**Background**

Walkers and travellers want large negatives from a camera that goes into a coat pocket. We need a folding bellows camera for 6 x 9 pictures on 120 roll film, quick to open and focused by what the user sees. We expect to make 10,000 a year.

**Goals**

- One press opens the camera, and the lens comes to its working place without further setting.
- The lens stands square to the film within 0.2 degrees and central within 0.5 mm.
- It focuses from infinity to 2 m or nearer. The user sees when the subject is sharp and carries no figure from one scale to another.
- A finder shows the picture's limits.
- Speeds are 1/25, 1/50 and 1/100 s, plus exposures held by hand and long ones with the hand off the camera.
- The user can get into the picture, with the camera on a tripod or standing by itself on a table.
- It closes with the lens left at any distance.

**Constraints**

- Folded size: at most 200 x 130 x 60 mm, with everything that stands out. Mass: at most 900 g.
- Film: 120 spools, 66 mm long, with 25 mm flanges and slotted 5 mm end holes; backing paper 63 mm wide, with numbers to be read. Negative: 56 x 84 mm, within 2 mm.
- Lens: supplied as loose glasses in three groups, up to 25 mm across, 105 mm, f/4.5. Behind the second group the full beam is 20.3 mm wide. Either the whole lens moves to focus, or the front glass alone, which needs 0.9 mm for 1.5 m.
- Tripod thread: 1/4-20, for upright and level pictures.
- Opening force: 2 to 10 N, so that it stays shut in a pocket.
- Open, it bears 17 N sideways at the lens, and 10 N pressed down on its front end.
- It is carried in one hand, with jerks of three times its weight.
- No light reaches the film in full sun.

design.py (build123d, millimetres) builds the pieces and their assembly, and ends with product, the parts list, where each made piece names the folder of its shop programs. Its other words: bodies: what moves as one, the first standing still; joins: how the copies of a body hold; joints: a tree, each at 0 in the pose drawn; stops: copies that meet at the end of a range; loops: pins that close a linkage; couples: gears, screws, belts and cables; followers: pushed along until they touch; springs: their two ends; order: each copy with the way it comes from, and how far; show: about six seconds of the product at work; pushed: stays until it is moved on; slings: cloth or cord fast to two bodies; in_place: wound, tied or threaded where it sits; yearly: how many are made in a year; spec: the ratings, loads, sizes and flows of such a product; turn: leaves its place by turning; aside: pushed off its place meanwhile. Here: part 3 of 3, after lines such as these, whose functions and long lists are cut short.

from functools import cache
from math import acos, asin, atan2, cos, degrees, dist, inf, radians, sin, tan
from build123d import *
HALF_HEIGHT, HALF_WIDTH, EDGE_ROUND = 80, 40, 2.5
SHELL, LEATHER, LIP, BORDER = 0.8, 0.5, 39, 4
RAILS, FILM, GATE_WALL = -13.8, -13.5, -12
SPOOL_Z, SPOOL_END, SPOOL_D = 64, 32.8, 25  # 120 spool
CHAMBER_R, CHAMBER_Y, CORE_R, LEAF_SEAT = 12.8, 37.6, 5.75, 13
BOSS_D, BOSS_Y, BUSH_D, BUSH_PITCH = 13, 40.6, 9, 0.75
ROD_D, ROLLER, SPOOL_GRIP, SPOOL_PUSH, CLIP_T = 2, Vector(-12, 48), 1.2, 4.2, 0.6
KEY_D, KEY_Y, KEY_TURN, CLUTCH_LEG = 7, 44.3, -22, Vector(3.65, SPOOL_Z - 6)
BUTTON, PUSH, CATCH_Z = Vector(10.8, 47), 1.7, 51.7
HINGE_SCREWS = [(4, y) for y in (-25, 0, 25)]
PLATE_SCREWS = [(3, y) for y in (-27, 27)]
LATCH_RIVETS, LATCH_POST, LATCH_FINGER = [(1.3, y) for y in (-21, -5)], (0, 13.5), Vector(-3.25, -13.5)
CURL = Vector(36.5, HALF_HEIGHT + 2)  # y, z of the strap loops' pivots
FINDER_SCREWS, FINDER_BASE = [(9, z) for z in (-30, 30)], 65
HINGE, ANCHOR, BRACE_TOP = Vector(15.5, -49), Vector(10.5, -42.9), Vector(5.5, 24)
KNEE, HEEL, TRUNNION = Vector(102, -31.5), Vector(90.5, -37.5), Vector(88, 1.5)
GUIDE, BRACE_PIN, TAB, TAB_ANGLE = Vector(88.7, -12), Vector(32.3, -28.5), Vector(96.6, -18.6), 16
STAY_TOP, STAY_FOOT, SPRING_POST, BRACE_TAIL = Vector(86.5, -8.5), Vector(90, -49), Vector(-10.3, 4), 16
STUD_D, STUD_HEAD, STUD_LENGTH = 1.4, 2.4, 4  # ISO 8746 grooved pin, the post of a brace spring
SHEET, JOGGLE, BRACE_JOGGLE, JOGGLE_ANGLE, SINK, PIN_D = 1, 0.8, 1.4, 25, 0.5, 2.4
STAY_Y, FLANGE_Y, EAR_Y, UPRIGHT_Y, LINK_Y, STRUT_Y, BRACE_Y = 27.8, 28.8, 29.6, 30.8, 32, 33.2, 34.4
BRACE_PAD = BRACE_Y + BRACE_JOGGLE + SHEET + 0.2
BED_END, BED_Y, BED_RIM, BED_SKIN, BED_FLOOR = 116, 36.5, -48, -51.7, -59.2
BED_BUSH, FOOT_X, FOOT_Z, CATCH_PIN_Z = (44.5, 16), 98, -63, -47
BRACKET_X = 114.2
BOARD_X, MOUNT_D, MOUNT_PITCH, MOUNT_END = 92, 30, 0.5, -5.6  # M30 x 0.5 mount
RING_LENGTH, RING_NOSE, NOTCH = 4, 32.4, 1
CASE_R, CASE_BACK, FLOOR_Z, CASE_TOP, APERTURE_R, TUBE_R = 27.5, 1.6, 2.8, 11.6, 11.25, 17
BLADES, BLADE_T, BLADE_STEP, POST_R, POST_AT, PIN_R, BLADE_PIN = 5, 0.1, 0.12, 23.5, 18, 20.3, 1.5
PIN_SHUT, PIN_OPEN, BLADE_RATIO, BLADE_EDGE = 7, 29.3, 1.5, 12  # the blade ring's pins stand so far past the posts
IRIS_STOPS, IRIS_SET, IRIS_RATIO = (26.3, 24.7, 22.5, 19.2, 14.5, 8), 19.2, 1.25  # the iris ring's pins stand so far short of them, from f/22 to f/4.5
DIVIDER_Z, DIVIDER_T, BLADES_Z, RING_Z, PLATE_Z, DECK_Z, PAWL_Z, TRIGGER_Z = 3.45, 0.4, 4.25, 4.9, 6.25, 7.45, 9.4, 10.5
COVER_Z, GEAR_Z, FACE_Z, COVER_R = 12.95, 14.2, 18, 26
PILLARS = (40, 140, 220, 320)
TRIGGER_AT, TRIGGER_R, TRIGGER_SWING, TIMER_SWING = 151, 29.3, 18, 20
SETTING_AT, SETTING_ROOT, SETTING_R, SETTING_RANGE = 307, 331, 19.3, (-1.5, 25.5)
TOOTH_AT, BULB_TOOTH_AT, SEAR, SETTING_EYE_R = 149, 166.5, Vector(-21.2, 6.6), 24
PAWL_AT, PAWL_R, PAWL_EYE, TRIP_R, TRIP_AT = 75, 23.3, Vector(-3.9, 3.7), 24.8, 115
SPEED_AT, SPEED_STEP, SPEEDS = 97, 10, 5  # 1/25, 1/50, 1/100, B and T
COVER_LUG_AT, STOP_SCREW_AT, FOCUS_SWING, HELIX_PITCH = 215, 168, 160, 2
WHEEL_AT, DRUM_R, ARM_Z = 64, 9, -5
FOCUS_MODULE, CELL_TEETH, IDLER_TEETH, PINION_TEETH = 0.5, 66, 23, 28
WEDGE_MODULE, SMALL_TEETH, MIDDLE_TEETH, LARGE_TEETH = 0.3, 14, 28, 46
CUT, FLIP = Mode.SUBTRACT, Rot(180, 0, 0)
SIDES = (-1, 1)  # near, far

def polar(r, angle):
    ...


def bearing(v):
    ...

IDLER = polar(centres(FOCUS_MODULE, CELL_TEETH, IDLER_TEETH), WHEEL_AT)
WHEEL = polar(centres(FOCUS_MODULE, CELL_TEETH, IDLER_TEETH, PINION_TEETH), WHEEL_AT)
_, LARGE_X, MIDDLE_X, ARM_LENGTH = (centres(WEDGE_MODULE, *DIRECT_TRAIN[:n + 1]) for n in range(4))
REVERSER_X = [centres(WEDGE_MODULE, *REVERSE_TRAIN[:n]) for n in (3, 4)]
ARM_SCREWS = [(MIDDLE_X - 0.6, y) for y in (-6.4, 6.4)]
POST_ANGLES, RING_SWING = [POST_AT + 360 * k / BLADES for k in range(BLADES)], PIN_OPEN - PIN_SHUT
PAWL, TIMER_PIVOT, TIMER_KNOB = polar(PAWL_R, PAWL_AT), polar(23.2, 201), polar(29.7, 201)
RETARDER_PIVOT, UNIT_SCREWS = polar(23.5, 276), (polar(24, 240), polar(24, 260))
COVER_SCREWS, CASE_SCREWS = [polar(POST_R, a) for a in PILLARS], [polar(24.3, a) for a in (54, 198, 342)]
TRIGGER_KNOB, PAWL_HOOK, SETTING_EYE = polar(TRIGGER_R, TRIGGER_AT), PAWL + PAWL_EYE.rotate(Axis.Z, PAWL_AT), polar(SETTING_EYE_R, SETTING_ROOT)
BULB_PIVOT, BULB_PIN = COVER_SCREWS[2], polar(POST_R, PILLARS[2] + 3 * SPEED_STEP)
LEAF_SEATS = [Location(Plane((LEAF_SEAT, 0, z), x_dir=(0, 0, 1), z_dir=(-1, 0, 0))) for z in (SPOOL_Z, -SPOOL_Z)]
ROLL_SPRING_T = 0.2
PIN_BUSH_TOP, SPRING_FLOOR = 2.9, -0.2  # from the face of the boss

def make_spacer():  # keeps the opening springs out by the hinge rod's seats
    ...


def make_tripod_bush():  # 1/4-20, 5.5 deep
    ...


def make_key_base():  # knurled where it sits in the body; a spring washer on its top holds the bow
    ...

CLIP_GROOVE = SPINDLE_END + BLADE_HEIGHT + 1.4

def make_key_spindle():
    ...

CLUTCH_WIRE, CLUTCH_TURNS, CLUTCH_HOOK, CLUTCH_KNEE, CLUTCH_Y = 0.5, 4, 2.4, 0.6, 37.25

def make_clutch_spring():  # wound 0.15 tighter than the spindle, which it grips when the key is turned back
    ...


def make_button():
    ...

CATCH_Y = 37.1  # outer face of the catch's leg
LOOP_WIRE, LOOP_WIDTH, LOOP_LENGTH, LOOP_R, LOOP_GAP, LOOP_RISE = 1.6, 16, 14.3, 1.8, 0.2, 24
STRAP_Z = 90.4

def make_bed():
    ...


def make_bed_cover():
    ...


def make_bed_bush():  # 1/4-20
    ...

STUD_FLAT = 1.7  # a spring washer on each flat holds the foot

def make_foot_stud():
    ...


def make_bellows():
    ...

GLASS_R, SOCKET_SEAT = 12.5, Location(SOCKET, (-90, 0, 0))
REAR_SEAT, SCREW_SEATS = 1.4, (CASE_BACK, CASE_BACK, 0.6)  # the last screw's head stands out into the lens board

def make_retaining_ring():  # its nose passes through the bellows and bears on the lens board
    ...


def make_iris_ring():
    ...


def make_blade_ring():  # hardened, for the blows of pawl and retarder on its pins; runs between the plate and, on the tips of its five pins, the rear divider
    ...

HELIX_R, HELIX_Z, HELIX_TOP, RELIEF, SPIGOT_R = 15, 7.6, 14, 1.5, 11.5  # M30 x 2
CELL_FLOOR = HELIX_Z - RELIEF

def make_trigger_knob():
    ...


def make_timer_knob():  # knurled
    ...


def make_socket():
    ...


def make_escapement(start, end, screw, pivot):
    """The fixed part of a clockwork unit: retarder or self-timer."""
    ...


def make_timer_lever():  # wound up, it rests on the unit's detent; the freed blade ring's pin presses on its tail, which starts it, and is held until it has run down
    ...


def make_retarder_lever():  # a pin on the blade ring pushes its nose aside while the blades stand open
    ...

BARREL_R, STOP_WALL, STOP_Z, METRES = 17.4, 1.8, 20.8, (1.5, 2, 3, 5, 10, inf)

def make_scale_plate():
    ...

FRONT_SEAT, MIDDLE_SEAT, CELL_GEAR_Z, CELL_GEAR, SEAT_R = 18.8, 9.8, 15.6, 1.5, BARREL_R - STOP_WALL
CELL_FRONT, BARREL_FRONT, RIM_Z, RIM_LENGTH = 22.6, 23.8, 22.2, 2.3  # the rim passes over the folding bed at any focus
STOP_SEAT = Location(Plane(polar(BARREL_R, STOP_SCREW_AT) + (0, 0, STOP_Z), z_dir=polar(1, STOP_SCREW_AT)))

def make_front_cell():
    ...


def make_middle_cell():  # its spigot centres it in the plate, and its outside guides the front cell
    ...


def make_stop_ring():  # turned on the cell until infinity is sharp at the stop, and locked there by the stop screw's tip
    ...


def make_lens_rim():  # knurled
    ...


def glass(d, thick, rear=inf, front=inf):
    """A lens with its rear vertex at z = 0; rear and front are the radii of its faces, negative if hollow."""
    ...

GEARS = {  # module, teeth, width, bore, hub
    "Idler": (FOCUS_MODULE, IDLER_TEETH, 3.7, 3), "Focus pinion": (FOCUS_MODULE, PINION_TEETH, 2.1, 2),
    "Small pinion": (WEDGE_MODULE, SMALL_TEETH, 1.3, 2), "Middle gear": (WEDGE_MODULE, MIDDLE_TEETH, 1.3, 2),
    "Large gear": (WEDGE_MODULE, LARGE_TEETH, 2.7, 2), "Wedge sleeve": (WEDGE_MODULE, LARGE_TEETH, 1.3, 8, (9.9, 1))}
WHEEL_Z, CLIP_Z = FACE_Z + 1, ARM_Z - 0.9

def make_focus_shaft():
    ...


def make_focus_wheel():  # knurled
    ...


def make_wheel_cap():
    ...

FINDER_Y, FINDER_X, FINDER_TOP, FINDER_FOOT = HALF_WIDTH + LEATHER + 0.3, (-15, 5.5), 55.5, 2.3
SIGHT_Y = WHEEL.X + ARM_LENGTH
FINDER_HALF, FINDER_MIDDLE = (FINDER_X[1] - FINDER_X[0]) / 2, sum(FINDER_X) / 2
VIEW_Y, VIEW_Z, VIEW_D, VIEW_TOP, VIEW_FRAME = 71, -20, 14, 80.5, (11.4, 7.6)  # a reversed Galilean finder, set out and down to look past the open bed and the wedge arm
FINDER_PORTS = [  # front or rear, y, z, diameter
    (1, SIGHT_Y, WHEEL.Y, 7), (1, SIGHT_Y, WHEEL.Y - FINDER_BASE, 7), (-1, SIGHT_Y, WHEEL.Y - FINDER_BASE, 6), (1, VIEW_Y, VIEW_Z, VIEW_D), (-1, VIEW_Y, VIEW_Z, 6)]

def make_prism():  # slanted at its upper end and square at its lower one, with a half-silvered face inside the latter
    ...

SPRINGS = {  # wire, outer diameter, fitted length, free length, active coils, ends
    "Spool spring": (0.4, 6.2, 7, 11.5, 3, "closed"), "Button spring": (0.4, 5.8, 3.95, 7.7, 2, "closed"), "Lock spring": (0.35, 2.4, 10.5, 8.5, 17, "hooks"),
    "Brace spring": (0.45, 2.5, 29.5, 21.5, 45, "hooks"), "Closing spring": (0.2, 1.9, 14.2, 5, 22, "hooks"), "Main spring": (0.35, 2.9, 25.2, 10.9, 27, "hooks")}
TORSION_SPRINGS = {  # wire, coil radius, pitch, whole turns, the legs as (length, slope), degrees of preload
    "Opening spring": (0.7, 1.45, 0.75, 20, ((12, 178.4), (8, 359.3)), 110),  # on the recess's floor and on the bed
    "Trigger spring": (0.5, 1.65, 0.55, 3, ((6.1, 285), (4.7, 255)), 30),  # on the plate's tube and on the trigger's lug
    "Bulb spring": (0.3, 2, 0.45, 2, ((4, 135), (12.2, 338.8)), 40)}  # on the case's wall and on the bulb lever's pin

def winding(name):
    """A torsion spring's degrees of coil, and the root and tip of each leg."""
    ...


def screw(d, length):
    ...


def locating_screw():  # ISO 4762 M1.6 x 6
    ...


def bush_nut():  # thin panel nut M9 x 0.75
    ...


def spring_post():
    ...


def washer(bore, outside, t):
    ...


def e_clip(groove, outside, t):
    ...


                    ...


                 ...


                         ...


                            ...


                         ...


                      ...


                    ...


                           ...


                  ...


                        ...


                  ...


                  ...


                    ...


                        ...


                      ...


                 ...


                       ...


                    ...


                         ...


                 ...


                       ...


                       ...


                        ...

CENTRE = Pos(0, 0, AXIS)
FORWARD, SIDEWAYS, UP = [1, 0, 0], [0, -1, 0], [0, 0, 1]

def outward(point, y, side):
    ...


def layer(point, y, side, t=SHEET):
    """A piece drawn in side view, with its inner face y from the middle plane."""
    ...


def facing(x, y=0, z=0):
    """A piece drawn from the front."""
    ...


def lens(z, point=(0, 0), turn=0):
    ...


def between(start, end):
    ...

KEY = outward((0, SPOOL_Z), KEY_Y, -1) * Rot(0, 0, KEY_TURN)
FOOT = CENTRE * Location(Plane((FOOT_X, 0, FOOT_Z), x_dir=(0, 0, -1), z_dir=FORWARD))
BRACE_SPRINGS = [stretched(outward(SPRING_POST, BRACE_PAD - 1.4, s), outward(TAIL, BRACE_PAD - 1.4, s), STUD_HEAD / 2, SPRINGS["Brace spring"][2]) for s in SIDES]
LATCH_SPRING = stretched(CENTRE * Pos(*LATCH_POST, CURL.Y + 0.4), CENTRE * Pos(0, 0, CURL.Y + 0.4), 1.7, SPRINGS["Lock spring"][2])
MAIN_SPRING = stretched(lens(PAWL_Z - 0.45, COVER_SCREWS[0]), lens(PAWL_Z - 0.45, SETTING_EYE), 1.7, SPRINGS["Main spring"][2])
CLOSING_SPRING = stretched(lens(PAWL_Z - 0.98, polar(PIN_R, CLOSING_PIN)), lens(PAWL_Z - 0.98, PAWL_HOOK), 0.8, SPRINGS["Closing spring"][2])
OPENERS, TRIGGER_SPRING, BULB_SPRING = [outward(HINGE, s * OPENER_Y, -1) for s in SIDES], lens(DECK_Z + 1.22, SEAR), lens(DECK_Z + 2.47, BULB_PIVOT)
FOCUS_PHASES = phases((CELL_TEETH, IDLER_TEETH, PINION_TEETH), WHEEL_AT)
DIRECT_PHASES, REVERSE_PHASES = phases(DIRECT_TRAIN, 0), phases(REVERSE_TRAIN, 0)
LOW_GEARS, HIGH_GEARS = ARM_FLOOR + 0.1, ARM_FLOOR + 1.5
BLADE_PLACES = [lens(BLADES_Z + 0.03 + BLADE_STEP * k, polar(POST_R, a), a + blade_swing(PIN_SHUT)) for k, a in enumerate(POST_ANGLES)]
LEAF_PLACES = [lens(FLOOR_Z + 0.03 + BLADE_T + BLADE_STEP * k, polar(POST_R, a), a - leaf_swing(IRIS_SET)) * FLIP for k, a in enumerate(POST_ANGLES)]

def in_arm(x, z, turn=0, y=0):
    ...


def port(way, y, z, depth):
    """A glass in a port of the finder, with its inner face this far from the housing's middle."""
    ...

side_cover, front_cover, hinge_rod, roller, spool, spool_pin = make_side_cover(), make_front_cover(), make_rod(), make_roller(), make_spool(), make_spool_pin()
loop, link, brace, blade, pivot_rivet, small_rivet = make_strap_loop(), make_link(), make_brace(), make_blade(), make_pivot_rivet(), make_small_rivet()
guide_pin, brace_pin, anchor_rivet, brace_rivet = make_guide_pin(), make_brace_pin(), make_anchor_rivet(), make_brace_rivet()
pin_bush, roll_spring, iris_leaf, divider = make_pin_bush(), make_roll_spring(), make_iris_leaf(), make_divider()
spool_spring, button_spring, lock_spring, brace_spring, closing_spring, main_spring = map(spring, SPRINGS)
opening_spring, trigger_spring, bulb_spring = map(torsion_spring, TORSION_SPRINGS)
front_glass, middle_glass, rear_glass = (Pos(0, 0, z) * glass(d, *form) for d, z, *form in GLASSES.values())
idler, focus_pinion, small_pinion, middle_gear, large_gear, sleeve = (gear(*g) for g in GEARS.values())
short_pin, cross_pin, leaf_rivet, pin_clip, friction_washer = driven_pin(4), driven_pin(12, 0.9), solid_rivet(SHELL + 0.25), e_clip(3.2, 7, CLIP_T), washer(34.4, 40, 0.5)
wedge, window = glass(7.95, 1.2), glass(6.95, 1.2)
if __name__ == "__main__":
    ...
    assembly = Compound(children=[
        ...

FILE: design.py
        *[outward((0, s * SPOOL_Z), SPOOL_END, 1) * spool_pin for s in (1, -1)],  # Spool pin
        *[outward((0, s * SPOOL_Z), BOSS_Y, 1) * pin_bush for s in (1, -1)],  # Pin bush
        *[outward((0, s * SPOOL_Z), SPOOL_END, 1) * pin_clip for s in (1, -1)],  # Pin clip
        *[outward((0, s * SPOOL_Z), SPOOL_END + CLIP_T, 1) * spool_spring for s in (1, -1)],  # Spool spring
        *[CENTRE * seat * roll_spring for seat in LEAF_SEATS],  # Roll spring
        outward(BUTTON, HALF_WIDTH, 1) * button_spring,  # Button spring-1

        outward((0, -SPOOL_Z), BOSS_Y, -1) * Rot(0, 0, -20) * make_tripod_bush(),  # Tripod bush-1
        outward((0, -SPOOL_Z), CHAMBER_Y - 0.06, -1) * FLIP * Rot(0, 0, 30) * bush_nut(),  # Bush nut-1
        outward((0, SPOOL_Z), BOSS_Y, -1) * make_key_base(),  # Key base-1
        KEY * make_key_spindle(),  # Key spindle-1
        KEY * make_key_bow(),  # Key bow-1
        KEY * Pos(0, 0, -1.8) * washer(8.2, 12, 0.5),  # Bow washer-1
        KEY * Pos(0, 0, CLIP_GROOVE + 0.02) * e_clip(5, 11, 0.7),  # Key clip-1
        *[place * Rot(90, 0, 0) * Pos(0, 0, -6) * cross_pin for place in (KEY, FOOT)],  # Cross pin
        outward((0, SPOOL_Z), CLUTCH_Y, -1) * make_clutch_spring(),  # Clutch spring-1
        CENTRE * Pos(BUTTON.X, 0, CATCH_Z) * make_catch(),  # Catch-1
        outward(BUTTON, CATCH_Y, 1) * make_button(),  # Button-1
        CENTRE * Pos(0, 0, HALF_HEIGHT) * make_strap_plate(),  # Strap plate-1
        CENTRE * Pos(0, 0, HALF_HEIGHT + SHEET + 0.05) * make_latch(),  # Latch-1
        *[CENTRE * Rot(0, 0, a) * Pos(0, -CURL.X, CURL.Y) * Rot(LOOP_RISE, 0, 0) * loop for a in (0, 180)],  # Strap loop
        CENTRE * Pos(0, 0, STRAP_Z) * make_strap(),  # Strap-1
        CENTRE * make_finder_housing(),  # Finder housing-1
        CENTRE * Pos(FINDER_MIDDLE, SIGHT_Y, WHEEL.Y) * make_prism(),  # Prism-1
        *[port(*p[:3], 8.6) * window for p in FINDER_PORTS[:2]],  # Finder window
        port(*FINDER_PORTS[2][:3], 8.6) * glass(5.95, 1.2),  # Sight window-1
        port(*FINDER_PORTS[3][:3], 8.2) * glass(VIEW_D - 0.05, 0.9, rear=-12.5),  # Finder lens-1
        port(*FINDER_PORTS[3][:3], 9.1) * make_finder_mask(),  # Finder mask-1
        port(*FINDER_PORTS[4][:3], 8.2) * glass(5.95, 1.2, front=22.5),  # Eyepiece-1
        CENTRE * make_bed(),  # Bed-1
        CENTRE * make_bed_cover(),  # Bed cover-1

        CENTRE * Pos(*BED_BUSH, BED_FLOOR) * make_bed_bush(),  # Bed bush-1
        CENTRE * Pos(FOOT_X, 0, BED_FLOOR) * make_foot_stud(),  # Foot stud-1
        FOOT * make_foot(),  # Foot-1
        *[outward((FOOT_X, FOOT_Z), STUD_FLAT, s) * washer(1.7, 4, 0.4) for s in SIDES],  # Foot washer
        facing(BRACKET_X - SHEET) * make_bracket(),  # Bracket-1
        *[place * short_pin for place in (facing(BRACKET_X - 1.2, 0, CATCH_PIN_Z), lens(CASE_TOP - 3.25, BULB_PIN))],  # Pin

        *[outward(SPRING_POST, LIP - 0.1 - STUD_LENGTH, s) * FLIP * spring_post() for s in SIDES],  # Spring post
        *[place * opening_spring for place in OPENERS],  # Opening spring
        outward(HINGE, 0, 1) * make_spacer(),  # Spacer-1
        layer(KNEE, UPRIGHT_Y, -1) * make_upright(-1),  # Near upright-1
        layer(KNEE, UPRIGHT_Y, 1) * make_upright(1),  # Far upright-1
        layer(ANCHOR, STRUT_Y, -1) * make_strut(-1),  # Near strut-1
        layer(ANCHOR, STRUT_Y, 1) * make_strut(1),  # Far strut-1
        *[layer(ANCHOR, LINK_Y, s) * link for s in SIDES],  # Link
        *[outward(BRACE_PIN, BRACE_Y, s) * Rot(0, 0, -s * bearing(BRACE_TOP - BRACE_PIN)) * brace for s in SIDES],  # Brace
        outward(STAY_TOP, STAY_Y, 1) * Rot(0, 0, -bearing(STAY_FOOT - STAY_TOP)) * make_stay(),  # Stay-1
        *[outward(p, y + SHEET, s) * pivot_rivet for p, y in ((KNEE, EAR_Y), (HEEL, UPRIGHT_Y)) for s in SIDES],  # Pivot rivet
        *[outward(TRUNNION, FLANGE_Y + SHEET, s) * small_rivet for s in SIDES],  # Small rivet
        *[outward(p, y, 1) * FLIP * small_rivet for p, y in ((STAY_TOP, FLANGE_Y), (STAY_FOOT, EAR_Y))],  # Small rivet
        *[CENTRE * Pos(*p, HALF_HEIGHT + SHEET) * small_rivet for p in (*LATCH_RIVETS, LATCH_POST)],  # Small rivet
        lens(TRIGGER_Z, PAWL) * FLIP * small_rivet,  # Small rivet-8
        *[outward(GUIDE, FLANGE_Y + SHEET, s) * guide_pin for s in SIDES],  # Guide pin
        *[outward(BRACE_PIN, BRACE_Y, s) * FLIP * brace_pin for s in SIDES],  # Brace pin
        *[outward(ANCHOR, BRACE_Y, s) * FLIP * anchor_rivet for s in SIDES],  # Anchor rivet
        *[outward(BRACE_TOP, BRACE_PAD, s) * FLIP * brace_rivet for s in SIDES],  # Brace rivet
        *[between(*ends) * brace_spring for ends in BRACE_SPRINGS],  # Brace spring
        between(*LATCH_SPRING) * lock_spring,  # Lock spring-1
        lens(-SHEET) * make_lens_board(),  # Lens board-1
        facing(GATE_WALL) * make_bellows(),  # Bellows-1
        lens(0) * make_shutter_case(),  # Shutter case-1
        lens(-SHEET - RING_LENGTH) * make_retaining_ring(),  # Retaining ring-1
        lens(0.5) * make_iris_ring(),  # Iris ring-1
        *[lens(z) * friction_washer for z in (0, CASE_TOP + 0.8)],  # Friction washer
        *[place * iris_leaf for place in LEAF_PLACES],  # Iris leaf
        *[lens(DIVIDER_Z + DIVIDER_T, turn=POST_AT) * side * divider for side in (FLIP, Location())],  # Divider
        *[place * blade for place in BLADE_PLACES],  # Shutter blade
        lens(RING_Z) * make_blade_ring(),  # Blade ring-1
        lens(0) * make_mechanism_plate(),  # Mechanism plate-1
        lens(TRIGGER_Z) * make_setting_ring(),  # Setting ring-1
        lens(PAWL_Z, PAWL, PAWL_AT) * make_pawl(),  # Pawl-1
        lens(TRIGGER_Z, SEAR) * make_trigger(),  # Trigger-1
        lens(TRIGGER_Z + SHEET, TRIGGER_KNOB) * make_trigger_knob(),  # Trigger knob-1
        TRIGGER_SPRING * trigger_spring,  # Trigger spring-1
        lens(TRIGGER_Z + 0.1, BULB_PIVOT) * make_bulb_lever(),  # Bulb lever-1
        BULB_SPRING * bulb_spring,  # Bulb spring-1
        between(*MAIN_SPRING) * main_spring,  # Main spring-1
        between(*CLOSING_SPRING) * closing_spring,  # Closing spring-1
        lens(0) * SOCKET_SEAT * make_socket(),  # Socket-1
        lens(DECK_Z) * make_escapement(196, 246, UNIT_SCREWS[0], TIMER_PIVOT),  # Self-timer-1
        lens(PAWL_Z) * make_timer_lever(),  # Self-timer lever-1
        lens(PAWL_Z + 0.8, TIMER_KNOB) * make_timer_knob(),  # Timer knob-1
        lens(DECK_Z) * make_escapement(254, 282, UNIT_SCREWS[1], RETARDER_PIVOT),  # Retarder-1
        lens(PAWL_Z) * make_retarder_lever(),  # Retarder lever-1
        lens(CASE_TOP) * make_speed_ring(),  # Speed ring-1
        lens(0) * make_gear_housing(),  # Gear housing-1
        lens(FACE_Z) * make_scale_plate(),  # Scale plate-1
        lens(0) * make_front_cell(),  # Front cell-1
        lens(0) * make_stop_ring(),  # Stop ring-1
        lens(RIM_Z) * make_lens_rim(),  # Lens rim-1
        lens(0) * make_middle_cell(),  # Middle cell-1
        lens(CELL_FLOOR) * washer(25.4, 27.6, RELIEF),  # Cell spring-1
        lens(0) * front_glass,  # Front glass-1
        lens(0) * middle_glass,  # Middle glass-1
        lens(0) * rear_glass,  # Rear glass-1
        lens(GEAR_Z - 0.05, IDLER, FOCUS_PHASES[1]) * idler,  # Idler-1
        lens(15.7, WHEEL, FOCUS_PHASES[2]) * focus_pinion,  # Focus pinion-1
        lens(0, WHEEL) * make_focus_shaft(),  # Focus shaft-1
        lens(WHEEL_Z, WHEEL) * make_focus_wheel(),  # Focus wheel-1
        lens(WHEEL_Z + 1.5, WHEEL, 60) * make_wheel_cap(),  # Wheel cap-1
        in_arm(0, ARM_Z - 0.5) * washer(2.2, 5, 0.5),  # Arm washer-1
        in_arm(0, CLIP_Z) * e_clip(1.5, 4, 0.4),  # Shaft clip-1
        in_arm(0, 0) * make_wedge_arm(),  # Wedge arm-1
        in_arm(0, 0) * make_arm_lid(),  # Arm lid-1
        in_arm(0, LOW_GEARS) * small_pinion,  # Small pinion-1
        *[in_arm(x, HIGH_GEARS, turn) * small_pinion for x, turn in zip(REVERSER_X, REVERSE_PHASES[2:])],  # Small pinion
        in_arm(LARGE_X, LOW_GEARS, DIRECT_PHASES[1]) * large_gear,  # Large gear-1
        in_arm(MIDDLE_X, LOW_GEARS, DIRECT_PHASES[2]) * middle_gear,  # Middle gear-1
        in_arm(ARM_LENGTH, HIGH_GEARS - 0.1, DIRECT_PHASES[3]) * FLIP * sleeve,  # Wedge sleeve-1
        in_arm(ARM_LENGTH, HIGH_GEARS, REVERSE_PHASES[4]) * sleeve,  # Wedge sleeve-2
        *[in_arm(ARM_LENGTH, z) * wedge for z in (LOW_GEARS - 0.5, HIGH_GEARS + 0.5)],  # Wedge
        *[CENTRE * Pos(*p, -HALF_HEIGHT - 0.5) * FLIP * screw(1.6, 3) for p in HINGE_SCREWS],  # Short screw
        *[in_arm(x, ARM_Z, 0, y) * FLIP * screw(1.6, 3) for x, y in ARM_SCREWS],  # Short screw
        lens(0) * STOP_SEAT * Pos(0, 0, 2.97 - STOP_WALL) * screw(1.6, 3),  # Short screw-6
        *[CENTRE * seat * Pos(0, 0, ROLL_SPRING_T) * screw(1.6, 3) for seat in LEAF_SEATS],  # Short screw
        *[lens(DECK_Z + 1.8, p) * screw(1.6, 4) for p in UNIT_SCREWS],  # Unit screw
        *[lens(CASE_BACK, p) * FLIP * screw(1.6, 5) for p in CASE_SCREWS[:-1]],  # Case screw
        lens(SCREW_SEATS[-1], CASE_SCREWS[-1]) * FLIP * locating_screw(),  # Locating screw-1
        *[lens(FACE_Z + 1, polar(POST_R, a), a) * screw(1.6, 10) for a in PILLARS],  # Cover screw
        *[CENTRE * Pos(*p, HALF_HEIGHT + SHEET) * screw(2, 4) for p in PLATE_SCREWS],  # Body screw
        *[outward(p, HALF_WIDTH + FINDER_FOOT, 1) * screw(2, 5) for p in FINDER_SCREWS],  # Finder screw
    ])


# ---- The product

def made(material, finish, *names, **more):
    return {n: {"folder": n.lower().replace(" ", "_"), "material": material, "finish": finish, **more} for n in names}


def optics(name, what):
    return {name: {"bought": what, "material": "glass", "finish": "clear glass"}}


def unit(what, finish, *names):
    return {n: {"bought": what, "material": "steel DC01", "finish": finish} for n in names}


def screws(name, d, pitch, length):
    return {name: {"bought": f"slotted instrument screw M{d} x {length}", "material": "stainless steel 304", "finish": "stainless steel",
                   "threads": [thread(True, d, pitch, 0, -length)]}}


def thread(male, d, pitch, z0, z1):
    return {"male": male, "d": d, "pitch": pitch, "from": [0, 0, z0], "to": [0, 0, z1]}


def copies(name, *numbers):
    return [f"{name}-{n}" for n in numbers]


def at(place):
    return list(place.position)


def hinge(name, on, place, axis, span=None, **more):
    return {"name": name, "type": "hinge", "on": on, "moves": name, "at": at(place), "axis": axis, **({"range": span} if span else {}), **more}


def slide(name, place, axis, travel=PUSH):
    return {"name": name, "type": "slide", "on": "frame", "moves": name, "at": at(place), "axis": axis, "range": [0, travel]}


def pin(first, second, place):
    return {"between": [first, second], "at": at(place), "axis": SIDEWAYS}


def meshes(follows, drive, driven_teeth, driver_teeth, *pair):
    return {"follows": follows, "drive": drive, "ratio": -driver_teeth / driven_teeth, "between": list(pair)}


def torsion(name, number, place, *bodies):
    return {"copy": f"{name}-{number}", **{end: [body, at(place * Pos(tip))] for end, body, (_, tip) in zip(("from", "to"), bodies, winding(name)[1])}}


def put(way, travel, *names):
    return {"put": list(names), "from": list(way), "travel": travel}


def each(way, travel, *names):
    return [put(way, travel, n) for n in names]


def group(name, first, *steps):
    return {"group": name, "steps": [{"put": [first]}, *steps]}


BACKWARD, DOWN, NEAR, FAR = (-1, 0, 0), (0, 0, -1), (0, -1, 0), (0, 1, 0)
HANDS = [(-1, "near", 1, NEAR, FAR), (1, "far", 2, FAR, NEAR)]  # side, word, copy number, outward, inward
FIVE = range(1, BLADES + 1)
BLACK, NICKEL = "black paint", "nickel"
WHEEL_SWING = FOCUS_SWING * CELL_TEETH / PINION_TEETH

product = {
    "name": "Folding rangefinder camera",
    "yearly": 10000,
    "pieces": {
        **made("aluminium A380", BLACK, "Body", "Finder housing", "Gear housing"),
        **made("aluminium A380", BLACK, "Shutter case", threads=[thread(True, MOUNT_D, MOUNT_PITCH, MOUNT_END, -2)]),
        **made("aluminium A380", BLACK, "Mechanism plate", threads=[thread(False, 2 * HELIX_R, HELIX_PITCH, HELIX_Z, HELIX_TOP)]),
        **made("zinc", BLACK, "Wedge arm"),
        **made("zinc", NICKEL, "Key bow", "Foot", "Iris ring", "Arm lid"),
        **made("alloy steel 42CrMo4", "blackened steel", "Blade ring"),
        **made("zinc", NICKEL, "Scale plate", inside=BLACK),
        **made("steel DC01", BLACK, "Back", "Bed", "Bracket", "Near upright", "Far upright", "Link", "Stay", "Lens board", "Pressure plate"),
        **made("steel C45", NICKEL, "Near strut", "Far strut", "Trigger", "Setting ring"),
        **made("steel DC01", NICKEL, "Brace", "Catch", "Strap plate", "Latch", "Pawl", "Bulb lever", "Speed ring", "Strap loop"),
        **made("steel DC01", "blackened steel", "Divider", "Finder mask"),
        **made("spring steel", "blackened steel", "Shutter blade", folder="blade"), **made("spring steel", "blackened steel", "Iris leaf"),
        **made("stainless spring steel 301", "stainless steel", "Plate spring", "Roll spring", flexible=True),
        **made("spring steel", "steel", "Clutch spring", flexible=True),
        **made("spring steel", "steel", *TORSION_SPRINGS, *SPRINGS),
        **made("cold-heading steel C10C", NICKEL, "Pivot rivet", "Small rivet", "Guide pin", "Brace pin", "Anchor rivet", "Brace rivet", set=True),
        **made("brass C260", NICKEL, "Button", "Foot stud", "Trigger knob", "Timer knob", set=True),
        **made("brass C260", "brass", "Bed bush", set=True),
        **made("brass C360", NICKEL, "Tripod bush", threads=[thread(True, BUSH_D, BUSH_PITCH, -7.7, -2.6)]),
        **made("brass C360", NICKEL, "Key base", "Key spindle", "Spool pin", "Pin bush", "Socket", "Lens rim", "Focus wheel"),
        **made("brass C360", "brass", *GEARS),
        **made("brass C360", BLACK, "Front cell", threads=[thread(True, 2 * HELIX_R, HELIX_PITCH, HELIX_Z, CELL_GEAR_Z - RELIEF)]),
        **made("brass C360", BLACK, "Retaining ring", threads=[thread(False, MOUNT_D, MOUNT_PITCH, 0, RING_LENGTH)]),
        **made("brass C360", BLACK, "Stop ring", "Middle cell"), **made("brass C360", "dark grey paint", "Wheel cap"),
        **made("stainless steel 303", "stainless steel", "Rod", "Focus shaft"),
        **made("brass C260", "brass", "Roller", "Spacer"),
        **made("leather", "#202022 leather", "Side cover", "Finder side cover", "Front cover", "Back cover", "Bed cover", "Strap"),
        **made("leather", "#2c2f35 leather", "Bellows"),
        **made("acetate", "#b01810 plastic", "Red window"),
        **optics("Front glass", "biconvex lens 25 mm, R 27.5 and 91, n 1.62"), **optics("Middle glass", "biconcave lens 22 mm, R 47.5 and 24.5, n 1.62"),
        **optics("Rear glass", "cemented doublet 25 mm, R 78, 36 and 34, n 1.53 and 1.62"), **optics("Wedge", "glass wedge 8 mm, 0.73 degrees of deviation"),
        **optics("Prism", "beam-combining rhomboid prism, 65 mm base"), **optics("Finder window", "glass wedge 7 mm, 0.75 degrees of deviation"),
        **optics("Sight window", "plane window 6 mm"), **optics("Finder lens", "plano-concave lens 14 mm, f -24"), **optics("Eyepiece", "plano-convex lens 6 mm, f 43"),
        **unit("miniature piano hinge 72 x 12 x 0.5", NICKEL, "Body hinge leaf", "Back hinge leaf"),
        **unit("clockwork self-timer escapement with starting detent", "blackened steel", "Self-timer", "Self-timer lever"),
        **unit("clockwork retard escapement with hardened lever", "brass", "Retarder", "Retarder lever"),
        "Spool": {"bought": "120 film spool", "material": "PS", "finish": "black plastic"},
        **{name: {"bought": f"wave spring washer {size}, {newtons} N", "material": "stainless spring steel 301", "finish": finish} for name, size, newtons, finish in (
            ("Friction washer", "34.4 x 40 x 0.15", 8, "blackened steel"), ("Arm washer", "2.2 x 5 x 0.1", 12, "blackened steel"),
            ("Bow washer", "8.2 x 12 x 0.1", 8, "stainless steel"), ("Foot washer", "1.7 x 4 x 0.3", 70, "stainless steel"),
            ("Cell spring", "25.4 x 27.6 x 0.15, three turns, 3.5 free", 4, "blackened steel"))},
        "Spring rivet": {"bought": f"RIVET 2x{SHELL + 0.25}"},

        "Key clip": {"bought": "DIN6799 5"}, "Pin clip": {"bought": "DIN6799 3.2"}, "Shaft clip": {"bought": "DIN6799 1.5"}, "Locating screw": {"bought": "ISO4762 M1.6x6"},
        "Bush nut": {"bought": "thin panel nut M9x0.75, hexagon 11, 2 thick, brass", "material": "brass C360", "finish": NICKEL, "threads": [thread(False, BUSH_D, BUSH_PITCH, 0, 2)]},
        "Pin": {"bought": "grooved pin DIN 1473 1.5 x 4", "material": "stainless steel 303", "finish": "stainless steel"},
        "Spring post": {"bought": "grooved pin 1.4 x 4, round head, steel, ISO 8746", "material": "mild steel", "finish": "zinc steel"},
        "Cross pin": {"bought": "spring pin ISO 8752 1.5 x 12", "material": "stainless spring steel 301", "finish": "stainless steel"},
        **screws("Short screw", 1.6, 0.35, 3), **screws("Unit screw", 1.6, 0.35, 4), **screws("Case screw", 1.6, 0.35, 5), **screws("Cover screw", 1.6, 0.35, 10),
        **screws("Body screw", 2, 0.4, 4), **screws("Finder screw", 2, 0.4, 5)},

    "bodies": {
        "frame": ["Body-1"],
        "back": ["Back-1", "Back hinge leaf-1", "Pressure plate-1", "Plate spring-1", "Red window-1", "Back cover-1", *copies("Spring rivet", 1, 2), *copies("Side cover", 2, 3)],
        "latch": ["Latch-1"], "catch": ["Catch-1", "Button-1"],
        "key": ["Key spindle-1", "Key clip-1", "Bow washer-1", "Spool-1"], "bow": ["Key bow-1", "Cross pin-1"], "supply": ["Spool-2"],
        **{f"spool pin {n}": [f"Spool pin-{n}", f"Pin clip-{n}"] for n in (1, 2)}, **{f"roller {n}": [f"Roller-{n}"] for n in (1, 2)},
        "bed": ["Bed-1", "Bed cover-1", "Bed bush-1", "Foot stud-1", *copies("Foot washer", 1, 2), "Bracket-1", "Pin-1", "Small rivet-4", *copies("Pivot rivet", 1, 2)],
        "foot": ["Foot-1", "Cross pin-2"], "stay": ["Stay-1"],
        **{f"{w} upright": [f"{w.title()} upright-1", f"Pivot rivet-{n + 2}"] for _, w, n, *_ in HANDS},
        **{f"{w} link": [f"Link-{n}"] for _, w, n, *_ in HANDS},
        **{f"{w} strut": [f"{w.title()} strut-1"] for _, w, *_ in HANDS},
        **{f"{w} brace": [f"Brace-{n}", f"Brace pin-{n}"] for _, w, n, *_ in HANDS},
        "board": ["Lens board-1", "Bellows-1", "Shutter case-1", "Retaining ring-1", "Mechanism plate-1", "Socket-1", "Self-timer-1", "Retarder-1", "Gear housing-1", "Scale plate-1",
                  "Middle cell-1", "Cell spring-1", "Middle glass-1", "Rear glass-1", "Main spring-1", "Closing spring-1", "Trigger spring-1", "Bulb spring-1", "Locating screw-1",
                  *[c for name in ("Guide pin", "Divider", "Friction washer", "Unit screw", "Case screw") for c in copies(name, 1, 2)], *copies("Small rivet", 1, 2, 3), *copies("Cover screw", 1, 2, 3, 4)],
        "iris": ["Iris ring-1"], **{f"leaf {n}": [f"Iris leaf-{n}"] for n in FIVE},
        "blade ring": ["Blade ring-1"], **{f"blade {n}": [f"Shutter blade-{n}"] for n in FIVE},
        "trigger": ["Trigger-1", "Trigger knob-1"], "setting": ["Setting ring-1", "Small rivet-8"], "pawl": ["Pawl-1"], "speed": ["Speed ring-1"],
        "retarder": ["Retarder lever-1"], "timer": ["Self-timer lever-1", "Timer knob-1"], "bulb": ["Bulb lever-1", "Pin-2"],
        "cell": ["Front cell-1", "Stop ring-1", "Lens rim-1", "Front glass-1", "Short screw-6"], "idler": ["Idler-1"],
        "focus": ["Focus shaft-1", "Focus wheel-1", "Wheel cap-1", "Focus pinion-1", "Small pinion-1", "Shaft clip-1", "Arm washer-1"],
        "arm": ["Wedge arm-1", "Arm lid-1", *copies("Short screw", 4, 5)],
        "large gear": ["Large gear-1"], "middle gear": ["Middle gear-1"], "reverser 1": ["Small pinion-2"], "reverser 2": ["Small pinion-3"],
        **{f"wedge {n}": [f"Wedge sleeve-{n}", f"Wedge-{n}"] for n in (1, 2)}},
    "joins": [
        *[[a, b, "glue"] for b, many in {
            "Body-1": ["Side cover-1", "Finder side cover-1", "Bellows-1", *copies("Front cover", 1, 2)], "Bed-1": ["Bed cover-1"],
            "Back-1": ["Back cover-1", "Red window-1", *copies("Side cover", 2, 3)],
            "Finder housing-1": ["Prism-1", "Finder lens-1", "Eyepiece-1", "Sight window-1", *copies("Finder window", 1, 2)], "Finder lens-1": ["Finder mask-1"],
            "Lens board-1": ["Bellows-1"], "Shutter case-1": ["Rear glass-1", "Socket-1"], "Mechanism plate-1": ["Middle cell-1"], "Middle cell-1": ["Middle glass-1"], "Front cell-1": ["Front glass-1"],
            "Wedge sleeve-1": ["Wedge-1"], "Wedge sleeve-2": ["Wedge-2"]}.items() for a in many],
        *[[a, b, "press"] for b, many in {
            "Body-1": ["Tripod bush-1", "Key base-1", *copies("Pin bush", 1, 2), *copies("Rod", 1, 2, 3), *copies("Spring post", 1, 2)], "Bracket-1": ["Pin-1"], "Bulb lever-1": ["Pin-2"],
            "Key bow-1": ["Cross pin-1"], "Foot-1": ["Cross pin-2"],
            "Stop ring-1": ["Lens rim-1"], "Focus shaft-1": ["Focus wheel-1", "Wheel cap-1", "Focus pinion-1", "Small pinion-1"]}.items() for a in many],
        *[[a, b, "stake"] for b, many in {
            "Body-1": [*copies("Anchor rivet", 1, 2), *copies("Brace rivet", 1, 2)], "Bed-1": ["Bed bush-1", "Foot stud-1"],
            "Bracket-1": ["Small rivet-4", *copies("Pivot rivet", 1, 2)], "Lens board-1": [*copies("Small rivet", 1, 2, 3), *copies("Guide pin", 1, 2)], "Strap plate-1": copies("Small rivet", 5, 6, 7),
            "Near upright-1": ["Pivot rivet-3"], "Far upright-1": ["Pivot rivet-4"], "Brace-1": ["Brace pin-1"], "Brace-2": ["Brace pin-2"],
            "Catch-1": ["Button-1"], "Trigger-1": ["Trigger knob-1"], "Setting ring-1": ["Small rivet-8"], "Self-timer lever-1": ["Timer knob-1"]}.items() for a in many],
        ["Bracket-1", "Bed-1", "weld"], ["Back hinge leaf-1", "Back-1", "weld"], ["Plate spring-1", "Pressure plate-1", "weld"],
        *[[loop, "Strap plate-1", "linked"] for loop in copies("Strap loop", 1, 2)]],
    "joints": [
        slide("catch", outward(BUTTON, CATCH_Y, 1), SIDEWAYS),
        slide("latch", CENTRE * Pos(0, 0, CURL.Y), SIDEWAYS),
        *[slide(f"spool pin {n}", outward((0, s * SPOOL_Z), CHAMBER_Y, 1), list(FAR), SPOOL_PUSH) for n, s in ((1, 1), (2, -1))],
        hinge("back", "frame", Pos(0, 0, 1.25), SIDEWAYS, [0, 150], after={"latch": PUSH}, lifted=True, holds_by=["Latch-1", "Back-1"]),
        hinge("key", "frame", KEY, SIDEWAYS, holds_by=["Clutch spring-1", "Key spindle-1"]),  # the clutch lets it turn clockwise only
        hinge("bow", "key", KEY, list(polar(1, KEY_TURN - 90).rotate(Axis.X, 90)), [0, 180], holds_by=["Bow washer-1", "Key bow-1"]),
        hinge("supply", "frame", outward((0, -SPOOL_Z), 0, 1), SIDEWAYS),
        *[hinge(f"roller {n}", "frame", outward((ROLLER.X, s * ROLLER.Y), 0, 1), SIDEWAYS) for n, s in ((1, 1), (2, -1))],
        # To fold, both braces are pressed out of their wedges. The button is needed only to open:
        # on closing, the catch's ramp snaps over its pin by itself
        hinge("bed", "frame", outward(HINGE, 0, 1), SIDEWAYS, [0, 90], after={"arm": 180, "catch": PUSH}, holds_by=["Brace pin-1", "Near strut-1"]),
        hinge("foot", "bed", FOOT, list(FAR), [0, 90], lifted=True, holds_by=["Foot washer-1", "Foot-1"]),
        *[hinge(f"{w} upright", "bed", outward(KNEE, UPRIGHT_Y, s), SIDEWAYS) for s, w, *_ in HANDS],
        *[hinge(f"{w} link", "frame", outward(ANCHOR, LINK_Y, s), SIDEWAYS) for s, w, *_ in HANDS],
        *[hinge(f"{w} strut", f"{w} link", outward(ANCHOR, STRUT_Y, s), SIDEWAYS, [-8, 8]) for s, w, *_ in HANDS],
        *[hinge(f"{w} brace", "frame", outward(BRACE_TOP, BRACE_Y + 1, s), SIDEWAYS, [-25, 1]) for s, w, *_ in HANDS],
        hinge("board", "near upright", outward(TRUNNION, FLANGE_Y + SHEET, -1), SIDEWAYS, [-155, 0]),
        hinge("stay", "bed", outward(STAY_FOOT, EAR_Y, 1), SIDEWAYS),
        hinge("iris", "board", lens(1), FORWARD, [IRIS_SET - IRIS_STOPS[0], IRIS_SET - IRIS_STOPS[-1]], holds_by=["Friction washer-1", "Iris ring-1"]),
        *[hinge(f"leaf {n}", "board", place, FORWARD) for n, place in enumerate(LEAF_PLACES, 1)],
        hinge("trigger", "board", lens(TRIGGER_Z, SEAR), FORWARD, [0, TRIGGER_SWING]),
        # 0 is cocked. Only the release needs the trigger: on cocking, the tooth's back lifts it by itself
        hinge("setting", "board", lens(TRIGGER_Z), FORWARD, list(SETTING_RANGE), after={"trigger": TRIGGER_SWING}, holds_by=["Trigger-1", "Setting ring-1"]),
        hinge("pawl", "setting", lens(PAWL_Z, PAWL), FORWARD, [0, 14.5]),
        hinge("blade ring", "board", lens(RING_Z), FORWARD, [0, RING_SWING]),
        *[hinge(f"blade {n}", "board", place, FORWARD) for n, place in enumerate(BLADE_PLACES, 1)],
        hinge("bulb", "board", lens(TRIGGER_Z, BULB_PIVOT), FORWARD, [-4.5, 0]),
        hinge("speed", "board", lens(CASE_TOP), FORWARD, [0, SPEED_STEP * (SPEEDS - 1)], holds_by=["Friction washer-2", "Speed ring-1"]),
        hinge("retarder", "board", lens(PAWL_Z, RETARDER_PIVOT), FORWARD, [-6, 0]),
        # The detent inside the self-timer keeps it wound until the release starts it
        hinge("timer", "board", lens(PAWL_Z, TIMER_PIVOT), FORWARD, [-TIMER_SWING, 0], holds_by=["Self-timer lever-1", "Self-timer-1"]),
        hinge("focus", "board", lens(FACE_Z, WHEEL), FORWARD, [0, WHEEL_SWING], holds_by=["Arm washer-1", "Wedge arm-1"]),
        hinge("idler", "board", lens(GEAR_Z, IDLER), FORWARD),
        {**hinge("cell", "board", lens(GEAR_Z), FORWARD, [0, FOCUS_SWING]), "type": "screw", "pitch": HELIX_PITCH},
        hinge("arm", "board", in_arm(0, 0), FORWARD, [0, 180], holds_by=["Arm washer-1", "Wedge arm-1"]),
        *[hinge(name, "arm", in_arm(x, HIGH_GEARS), FORWARD) for name, x in (
            ("large gear", LARGE_X), ("middle gear", MIDDLE_X), ("reverser 1", REVERSER_X[0]), ("reverser 2", REVERSER_X[1]), ("wedge 1", ARM_LENGTH), ("wedge 2", ARM_LENGTH))]],
    "loops": [
        *[pin(f"{w} link", f"{w} upright", outward(HEEL, LINK_Y, s)) for s, w, *_ in HANDS],
        pin("board", "far upright", outward(TRUNNION, FLANGE_Y + SHEET, 1)), pin("stay", "board", outward(STAY_TOP, FLANGE_Y, 1))],
    "followers": [
        *[{"joint": f"{w} strut", "between": [f"{w.title()} strut-1", f"Guide pin-{n}"], "pushed": True} for _, w, n, *_ in HANDS],
        # Its spring also presses each brace along the slot into the wedge
        *[{"joint": f"{w} brace", "between": [f"Brace pin-{n}", f"{w.title()} strut-1", f"Link-{n}"], "pushed": True} for _, w, n, *_ in HANDS],
        {"joint": "pawl", "between": ["Pawl-1", "Mechanism plate-1"], "toward": -1},
        # True for the release. On cocking, the blade ring stays shut and the pawl's beak rides over its pin
        {"joint": "blade ring", "between": ["Blade ring-1", "Pawl-1"], "toward": -1},
        {"joint": "bulb", "between": ["Bulb lever-1", "Pin-2", "Trigger-1", "Speed ring-1", "Setting ring-1"], "toward": -1},
        # The retarder's clockwork makes this move take the exposure's time
        {"joint": "retarder", "between": ["Retarder lever-1", "Speed ring-1", "Blade ring-1"], "toward": 1}],
    "couples": [
        # These are pins in cam slots that are cut for an even ratio, not gears
        *[{"follows": f"{joint} {n}", "drive": drive, "ratio": ratio, "between": [f"{piece}-{n}", ring]} for n in FIVE for joint, drive, ratio, piece, ring in (
            ("leaf", "iris", IRIS_RATIO, "Iris leaf", "Iris ring-1"), ("blade", "blade ring", -BLADE_RATIO, "Shutter blade", "Blade ring-1"))],
        meshes("idler", "focus", IDLER_TEETH, PINION_TEETH, "Idler-1", "Focus pinion-1"),
        meshes("cell", "idler", CELL_TEETH, IDLER_TEETH, "Front cell-1", "Idler-1"),
        # The large gear also rolls round its pinion while the arm is swung
        meshes("large gear", "focus", LARGE_TEETH, SMALL_TEETH, "Large gear-1", "Small pinion-1"),
        meshes("middle gear", "large gear", MIDDLE_TEETH, LARGE_TEETH, "Middle gear-1", "Large gear-1"),
        meshes("wedge 1", "middle gear", LARGE_TEETH, MIDDLE_TEETH, "Wedge sleeve-1", "Middle gear-1"),
        meshes("reverser 1", "large gear", SMALL_TEETH, LARGE_TEETH, "Small pinion-2", "Large gear-1"),
        meshes("reverser 2", "reverser 1", SMALL_TEETH, SMALL_TEETH, "Small pinion-3", "Small pinion-2"),
        meshes("wedge 2", "reverser 2", LARGE_TEETH, SMALL_TEETH, "Wedge sleeve-2", "Small pinion-3")],
    "stops": [
        {"joint": "bed", "at": 0, "between": ["Link-1", "Brace pin-1"]}, {"joint": "board", "at": 0, "between": ["Guide pin-1", "Near upright-1"]},
        {"joint": "catch", "at": PUSH, "between": ["Button-1", "Body-1"]}, {"joint": "foot", "at": 0, "between": ["Foot-1", "Foot stud-1"]},
        *[{"joint": "trigger", "at": a, "between": ["Trigger-1", "Shutter case-1"]} for a in (0, TRIGGER_SWING)],
        *[{"joint": "setting", "at": a, "between": ["Setting ring-1", "Shutter case-1"]} for a in SETTING_RANGE],
        *[{"joint": "focus", "at": a, "between": ["Short screw-6", "Scale plate-1"]} for a in (0, WHEEL_SWING)],
        *[{"joint": "arm", "at": a, "between": ["Arm lid-1", "Gear housing-1"]} for a in (0, 180)]],
    "slings": [["Bellows-1", "board", "frame"]],
    "springs": [
        *[{"copy": f"Spool spring-{n}", "from": ["frame", at(outward((0, z), BOSS_Y + SPRING_FLOOR, 1))], "to": [f"spool pin {n}", at(outward((0, z), SPOOL_END + CLIP_T, 1))]} for n, z in ((1, SPOOL_Z), (2, -SPOOL_Z))],
        {"copy": "Button spring-1", "from": ["frame", at(outward(BUTTON, HALF_WIDTH, 1))], "to": ["catch", at(outward(BUTTON, HALF_WIDTH + 3.95, 1))]},
        *[{"copy": copy, "from": [fixed, ends[0]], "to": [moving, ends[1]]} for copy, fixed, moving, ends in (
            ("Brace spring-1", "frame", "near brace", BRACE_SPRINGS[0]), ("Brace spring-2", "frame", "far brace", BRACE_SPRINGS[1]), ("Lock spring-1", "frame", "latch", LATCH_SPRING),
            ("Main spring-1", "board", "setting", MAIN_SPRING), ("Closing spring-1", "blade ring", "pawl", CLOSING_SPRING))],
        *[torsion("Opening spring", n, place, "frame", "bed") for n, place in enumerate(OPENERS, 1)], torsion("Trigger spring", 1, TRIGGER_SPRING, "board", "trigger"),
        torsion("Bulb spring", 1, BULB_SPRING, "board", "bulb")],
    "order": [
        {"put": ["Body-1"]},
        put(NEAR, 15, "Tripod bush-1", "Key base-1"), {"put": ["Bush nut-1"], "path": [[0, 8, 0], [-30, 0, 0]]}, put(FAR, 8, "Spring post-1", *copies("Pin bush", 1, 2)), put(NEAR, 8, "Spring post-2"),
        put(BACKWARD, 35, *copies("Roll spring", 1, 2)), put(BACKWARD, 35, *copies("Short screw", 7, 8)),
        put(BACKWARD, 30, "Roller-1", "Roller-2"), put(NEAR, 85, "Rod-2", "Rod-3"),
        {"put": ["Clutch spring-1"], "path": [[0, 5, 0], [-30, 0, 0]]},
        group("key", "Key spindle-1", put(NEAR, 8, "Key bow-1"), put(polar(1, KEY_TURN + 90).rotate(Axis.X, 90), 14, "Cross pin-1"), put(FAR, 16, "Bow washer-1")),
        put(NEAR, 20, "@key"), put(polar(-1, KEY_TURN).rotate(Axis.X, 90), 6, "Key clip-1"),
        {"put": copies("Spool spring", 1, 2), "path": [[0, -3.5, 0], [-30, 0, 0]]}, put(FAR, 15, *copies("Spool pin", 1, 2)),
        put(BACKWARD, 8, *copies("Pin clip", 1, 2)),
        {**put(polar(1, 78), 40, "Catch-1"), "turn": {"at": [BUTTON.X, 2.3 - HALF_WIDTH, 0], "axis": UP, "angle": -12}}, put(FAR, 6, "Button spring-1"), put(FAR, 12, "Button-1"),
        group("bed", "Bed-1", put(UP, 40, "Bracket-1"), put(FORWARD, 6, "Pin-1"), put(DOWN, 12, "Bed cover-1"), put(UP, 8, "Bed bush-1"), put(DOWN, 6, "Foot stud-1"),
              put(DOWN, 6, *copies("Foot washer", 1, 2)), put(DOWN, 10, "Foot-1"), put(NEAR, 14, "Cross pin-2"),
              *[step for _, w, n, out, _ in HANDS for step in (
                  group(f"{w} levers", f"{w.title()} upright-1", put(out, 6, f"Link-{n}"), put(out, 6, f"Pivot rivet-{n + 2}")), put(out, 12, f"@{w} levers"), put(out, 6, f"Pivot rivet-{n}"))],
              put(UP, 60, "Stay-1"), put(UP, 60, "Lens board-1"), put(NEAR, 6, "Small rivet-1"), put(FAR, 6, "Small rivet-2"), put(NEAR, 5, *copies("Small rivet", 3, 4)),
              *[step for _, w, n, out, inward in HANDS for step in (*each(out, 8, f"{w.title()} strut-1", f"Guide pin-{n}", f"Brace-{n}"), put(inward, 6, f"Brace pin-{n}"))]),
        put(FORWARD, 40, "@bed"), *[{"put": [f"Opening spring-{n}"], "path": [[0, 12 * s, 0], [0, 0, 10]]} for s, _, n, *_ in HANDS], put(UP, 10, "Spacer-1"), put(NEAR, 85, "Rod-1"),
        *[{"put": [f"Anchor rivet-{n}", f"Brace rivet-{n}"], "path": [[0, -14 * s, 0], [35, 0, 40]]} for s, _, n, *_ in HANDS],
        *[put(inward, 6, f"Brace spring-{n}") for _, _, n, _, inward in HANDS],
        {"put": ["Bellows-1"], "in_place": "opened"},  # it goes in folded flat, and is drawn out and glued
        group("shutter", "Shutter case-1", put(BACKWARD, 8, "Rear glass-1"), put(BACKWARD, 25, "Iris ring-1"), put(BACKWARD, 8, "Friction washer-1"),
              *each(FORWARD, 12, *copies("Iris leaf", *FIVE), *copies("Divider", 1, 2), *copies("Shutter blade", *FIVE), "Blade ring-1", "Mechanism plate-1", "Middle cell-1", "Middle glass-1", "Cell spring-1"),
              put(BACKWARD, 8, *copies("Case screw", 1, 2), "Locating screw-1"), put(UP, 10, "Socket-1"),
              {"group": "timer", "steps": [{"put": ["Self-timer-1", "Self-timer lever-1"]}, put(FORWARD, 5, "Timer knob-1")]}, put(FORWARD, 12, "@timer"),
              put(FORWARD, 12, "Retarder-1", "Retarder lever-1"), put(FORWARD, 8, *copies("Unit screw", 1, 2), "Main spring-1", "Closing spring-1", "Trigger spring-1"), put(FORWARD, 8, "Bulb spring-1"),
              group("bulb", "Bulb lever-1", put(FORWARD, 5, "Pin-2")), put(FORWARD, 8, "@bulb"),
              group("setting", "Setting ring-1", put(BACKWARD, 4, "Pawl-1"), put(BACKWARD, 5, "Small rivet-8")), *each(FORWARD, 12, "@setting", "Trigger-1"),
              *each(FORWARD, 25, "Speed ring-1", "Trigger knob-1", "Friction washer-2", "Gear housing-1"),
              group("cell", "Front cell-1", put(BACKWARD, 15, "Front glass-1")), put(FORWARD, 15, "@cell"), put(FORWARD, 8, "Idler-1"),
              group("arm", "Wedge arm-1", group("shaft", "Focus shaft-1", put(BACKWARD, 6, "Small pinion-1")), put(FORWARD, 10, "@shaft"),
                    *[group(f"wedge {n}", f"Wedge sleeve-{n}", put(way, 4, f"Wedge-{n}")) for n, way in ((1, BACKWARD), (2, FORWARD))],
                    *each(FORWARD, 6, "@wedge 1", "Large gear-1", "Middle gear-1", "@wedge 2", *copies("Small pinion", 2, 3)), put(FORWARD, 30, "Arm lid-1"), put(BACKWARD, 6, *copies("Short screw", 4, 5)),
                    put(BACKWARD, 4, "Arm washer-1"), put(NEAR, 5, "Shaft clip-1")),
              put(BACKWARD, 30, "@arm"), *each(FORWARD, 12, "Focus pinion-1", "Scale plate-1"), put(FORWARD, 12, *copies("Cover screw", 1, 2, 3, 4)), put(FORWARD, 12, "Stop ring-1"),
              put(STOP_SEAT.z_axis.direction.rotate(Axis((0, 0, 0), (1, 1, 1)), 120), 6, "Short screw-6"), *each(FORWARD, 6, "Lens rim-1", "Focus wheel-1", "Wheel cap-1")),
        put(FORWARD, 30, "@shutter"), put(BACKWARD, 120, "Retaining ring-1"),
        {"put": ["Side cover-1"], "from": list(FORWARD), "travel": 20}, put(FAR, 8, "Finder side cover-1"), put(FORWARD, 10, *copies("Front cover", 1, 2)),
        group("finder", "Finder housing-1", put(NEAR, 15, "Prism-1"), *each(FORWARD, 5, "Finder lens-1", "Finder mask-1"), put(BACKWARD, 4, "Eyepiece-1", "Sight window-1")),
        put(FAR, 10, "@finder"), put(FAR, 8, *copies("Finder screw", 1, 2)), put(FORWARD, 4, *copies("Finder window", 1, 2)),
        {"put": copies("Spool", 1, 2), "path": [[0, SPOOL_PUSH / 2, 0], [-35, 0, 0]], "aside": {c: [0, SPOOL_PUSH, 0] for c in (*copies("Spool pin", 1, 2), *copies("Pin clip", 1, 2))}},

        group("back", "Back-1", put(FORWARD, 25, "Red window-1"), group("pressure plate", "Pressure plate-1", put(BACKWARD, 5, "Plate spring-1")), put(FORWARD, 25, "@pressure plate"),
              put(BACKWARD, 6, *copies("Spring rivet", 1, 2)), put(DOWN, 6, "Back hinge leaf-1", "Body hinge leaf-1"), put(BACKWARD, 15, "Back cover-1"),
              put(NEAR, 5, "Side cover-2"), put(FAR, 5, "Side cover-3")),
        put(BACKWARD, 30, "@back"), put(DOWN, 6, *copies("Short screw", 1, 2, 3)),
        group("latch", "Strap plate-1", put(UP, 8, "Latch-1"), put(UP, 6, *copies("Small rivet", 5, 6, 7)), put(UP, 6, "Lock spring-1")),
        put(UP, 10, "@latch"), put(UP, 8, *copies("Body screw", 1, 2)),
        {"put": copies("Strap loop", 1, 2), "in_place": "opened"}, {"put": ["Strap-1"], "in_place": "threaded"}],  # each end is then sewn to the strap itself

    "show": [
        {"move": {"focus": WHEEL_SWING, "iris": IRIS_SET - IRIS_STOPS[-1]}, "seconds": 0.9}, {"move": {"trigger": TRIGGER_SWING}, "seconds": 0.3},
        {"move": {"setting": SETTING_RANGE[1]}, "seconds": 0.8, "steady": True},
        {"move": {"trigger": 0, "focus": 0, "key": -360}, "seconds": 0.8}, {"move": {"arm": 180}, "seconds": 0.6},
        {"move": {"bed": 8, "catch": PUSH}, "seconds": 0.5, "steady": True}, {"move": {"bed": 90}, "seconds": 1.4, "steady": True},
        {"move": {"bed": 8}, "seconds": 1.4, "steady": True}, {"move": {"bed": 0}, "seconds": 0.4, "steady": True}, {"move": {"arm": 0, "catch": 0}, "seconds": 0.5}],
    "spec": {"grams": 800, "mates": [["Tripod bush-1", "1/4-20"], ["Bed bush-1", "1/4-20"]]},
}
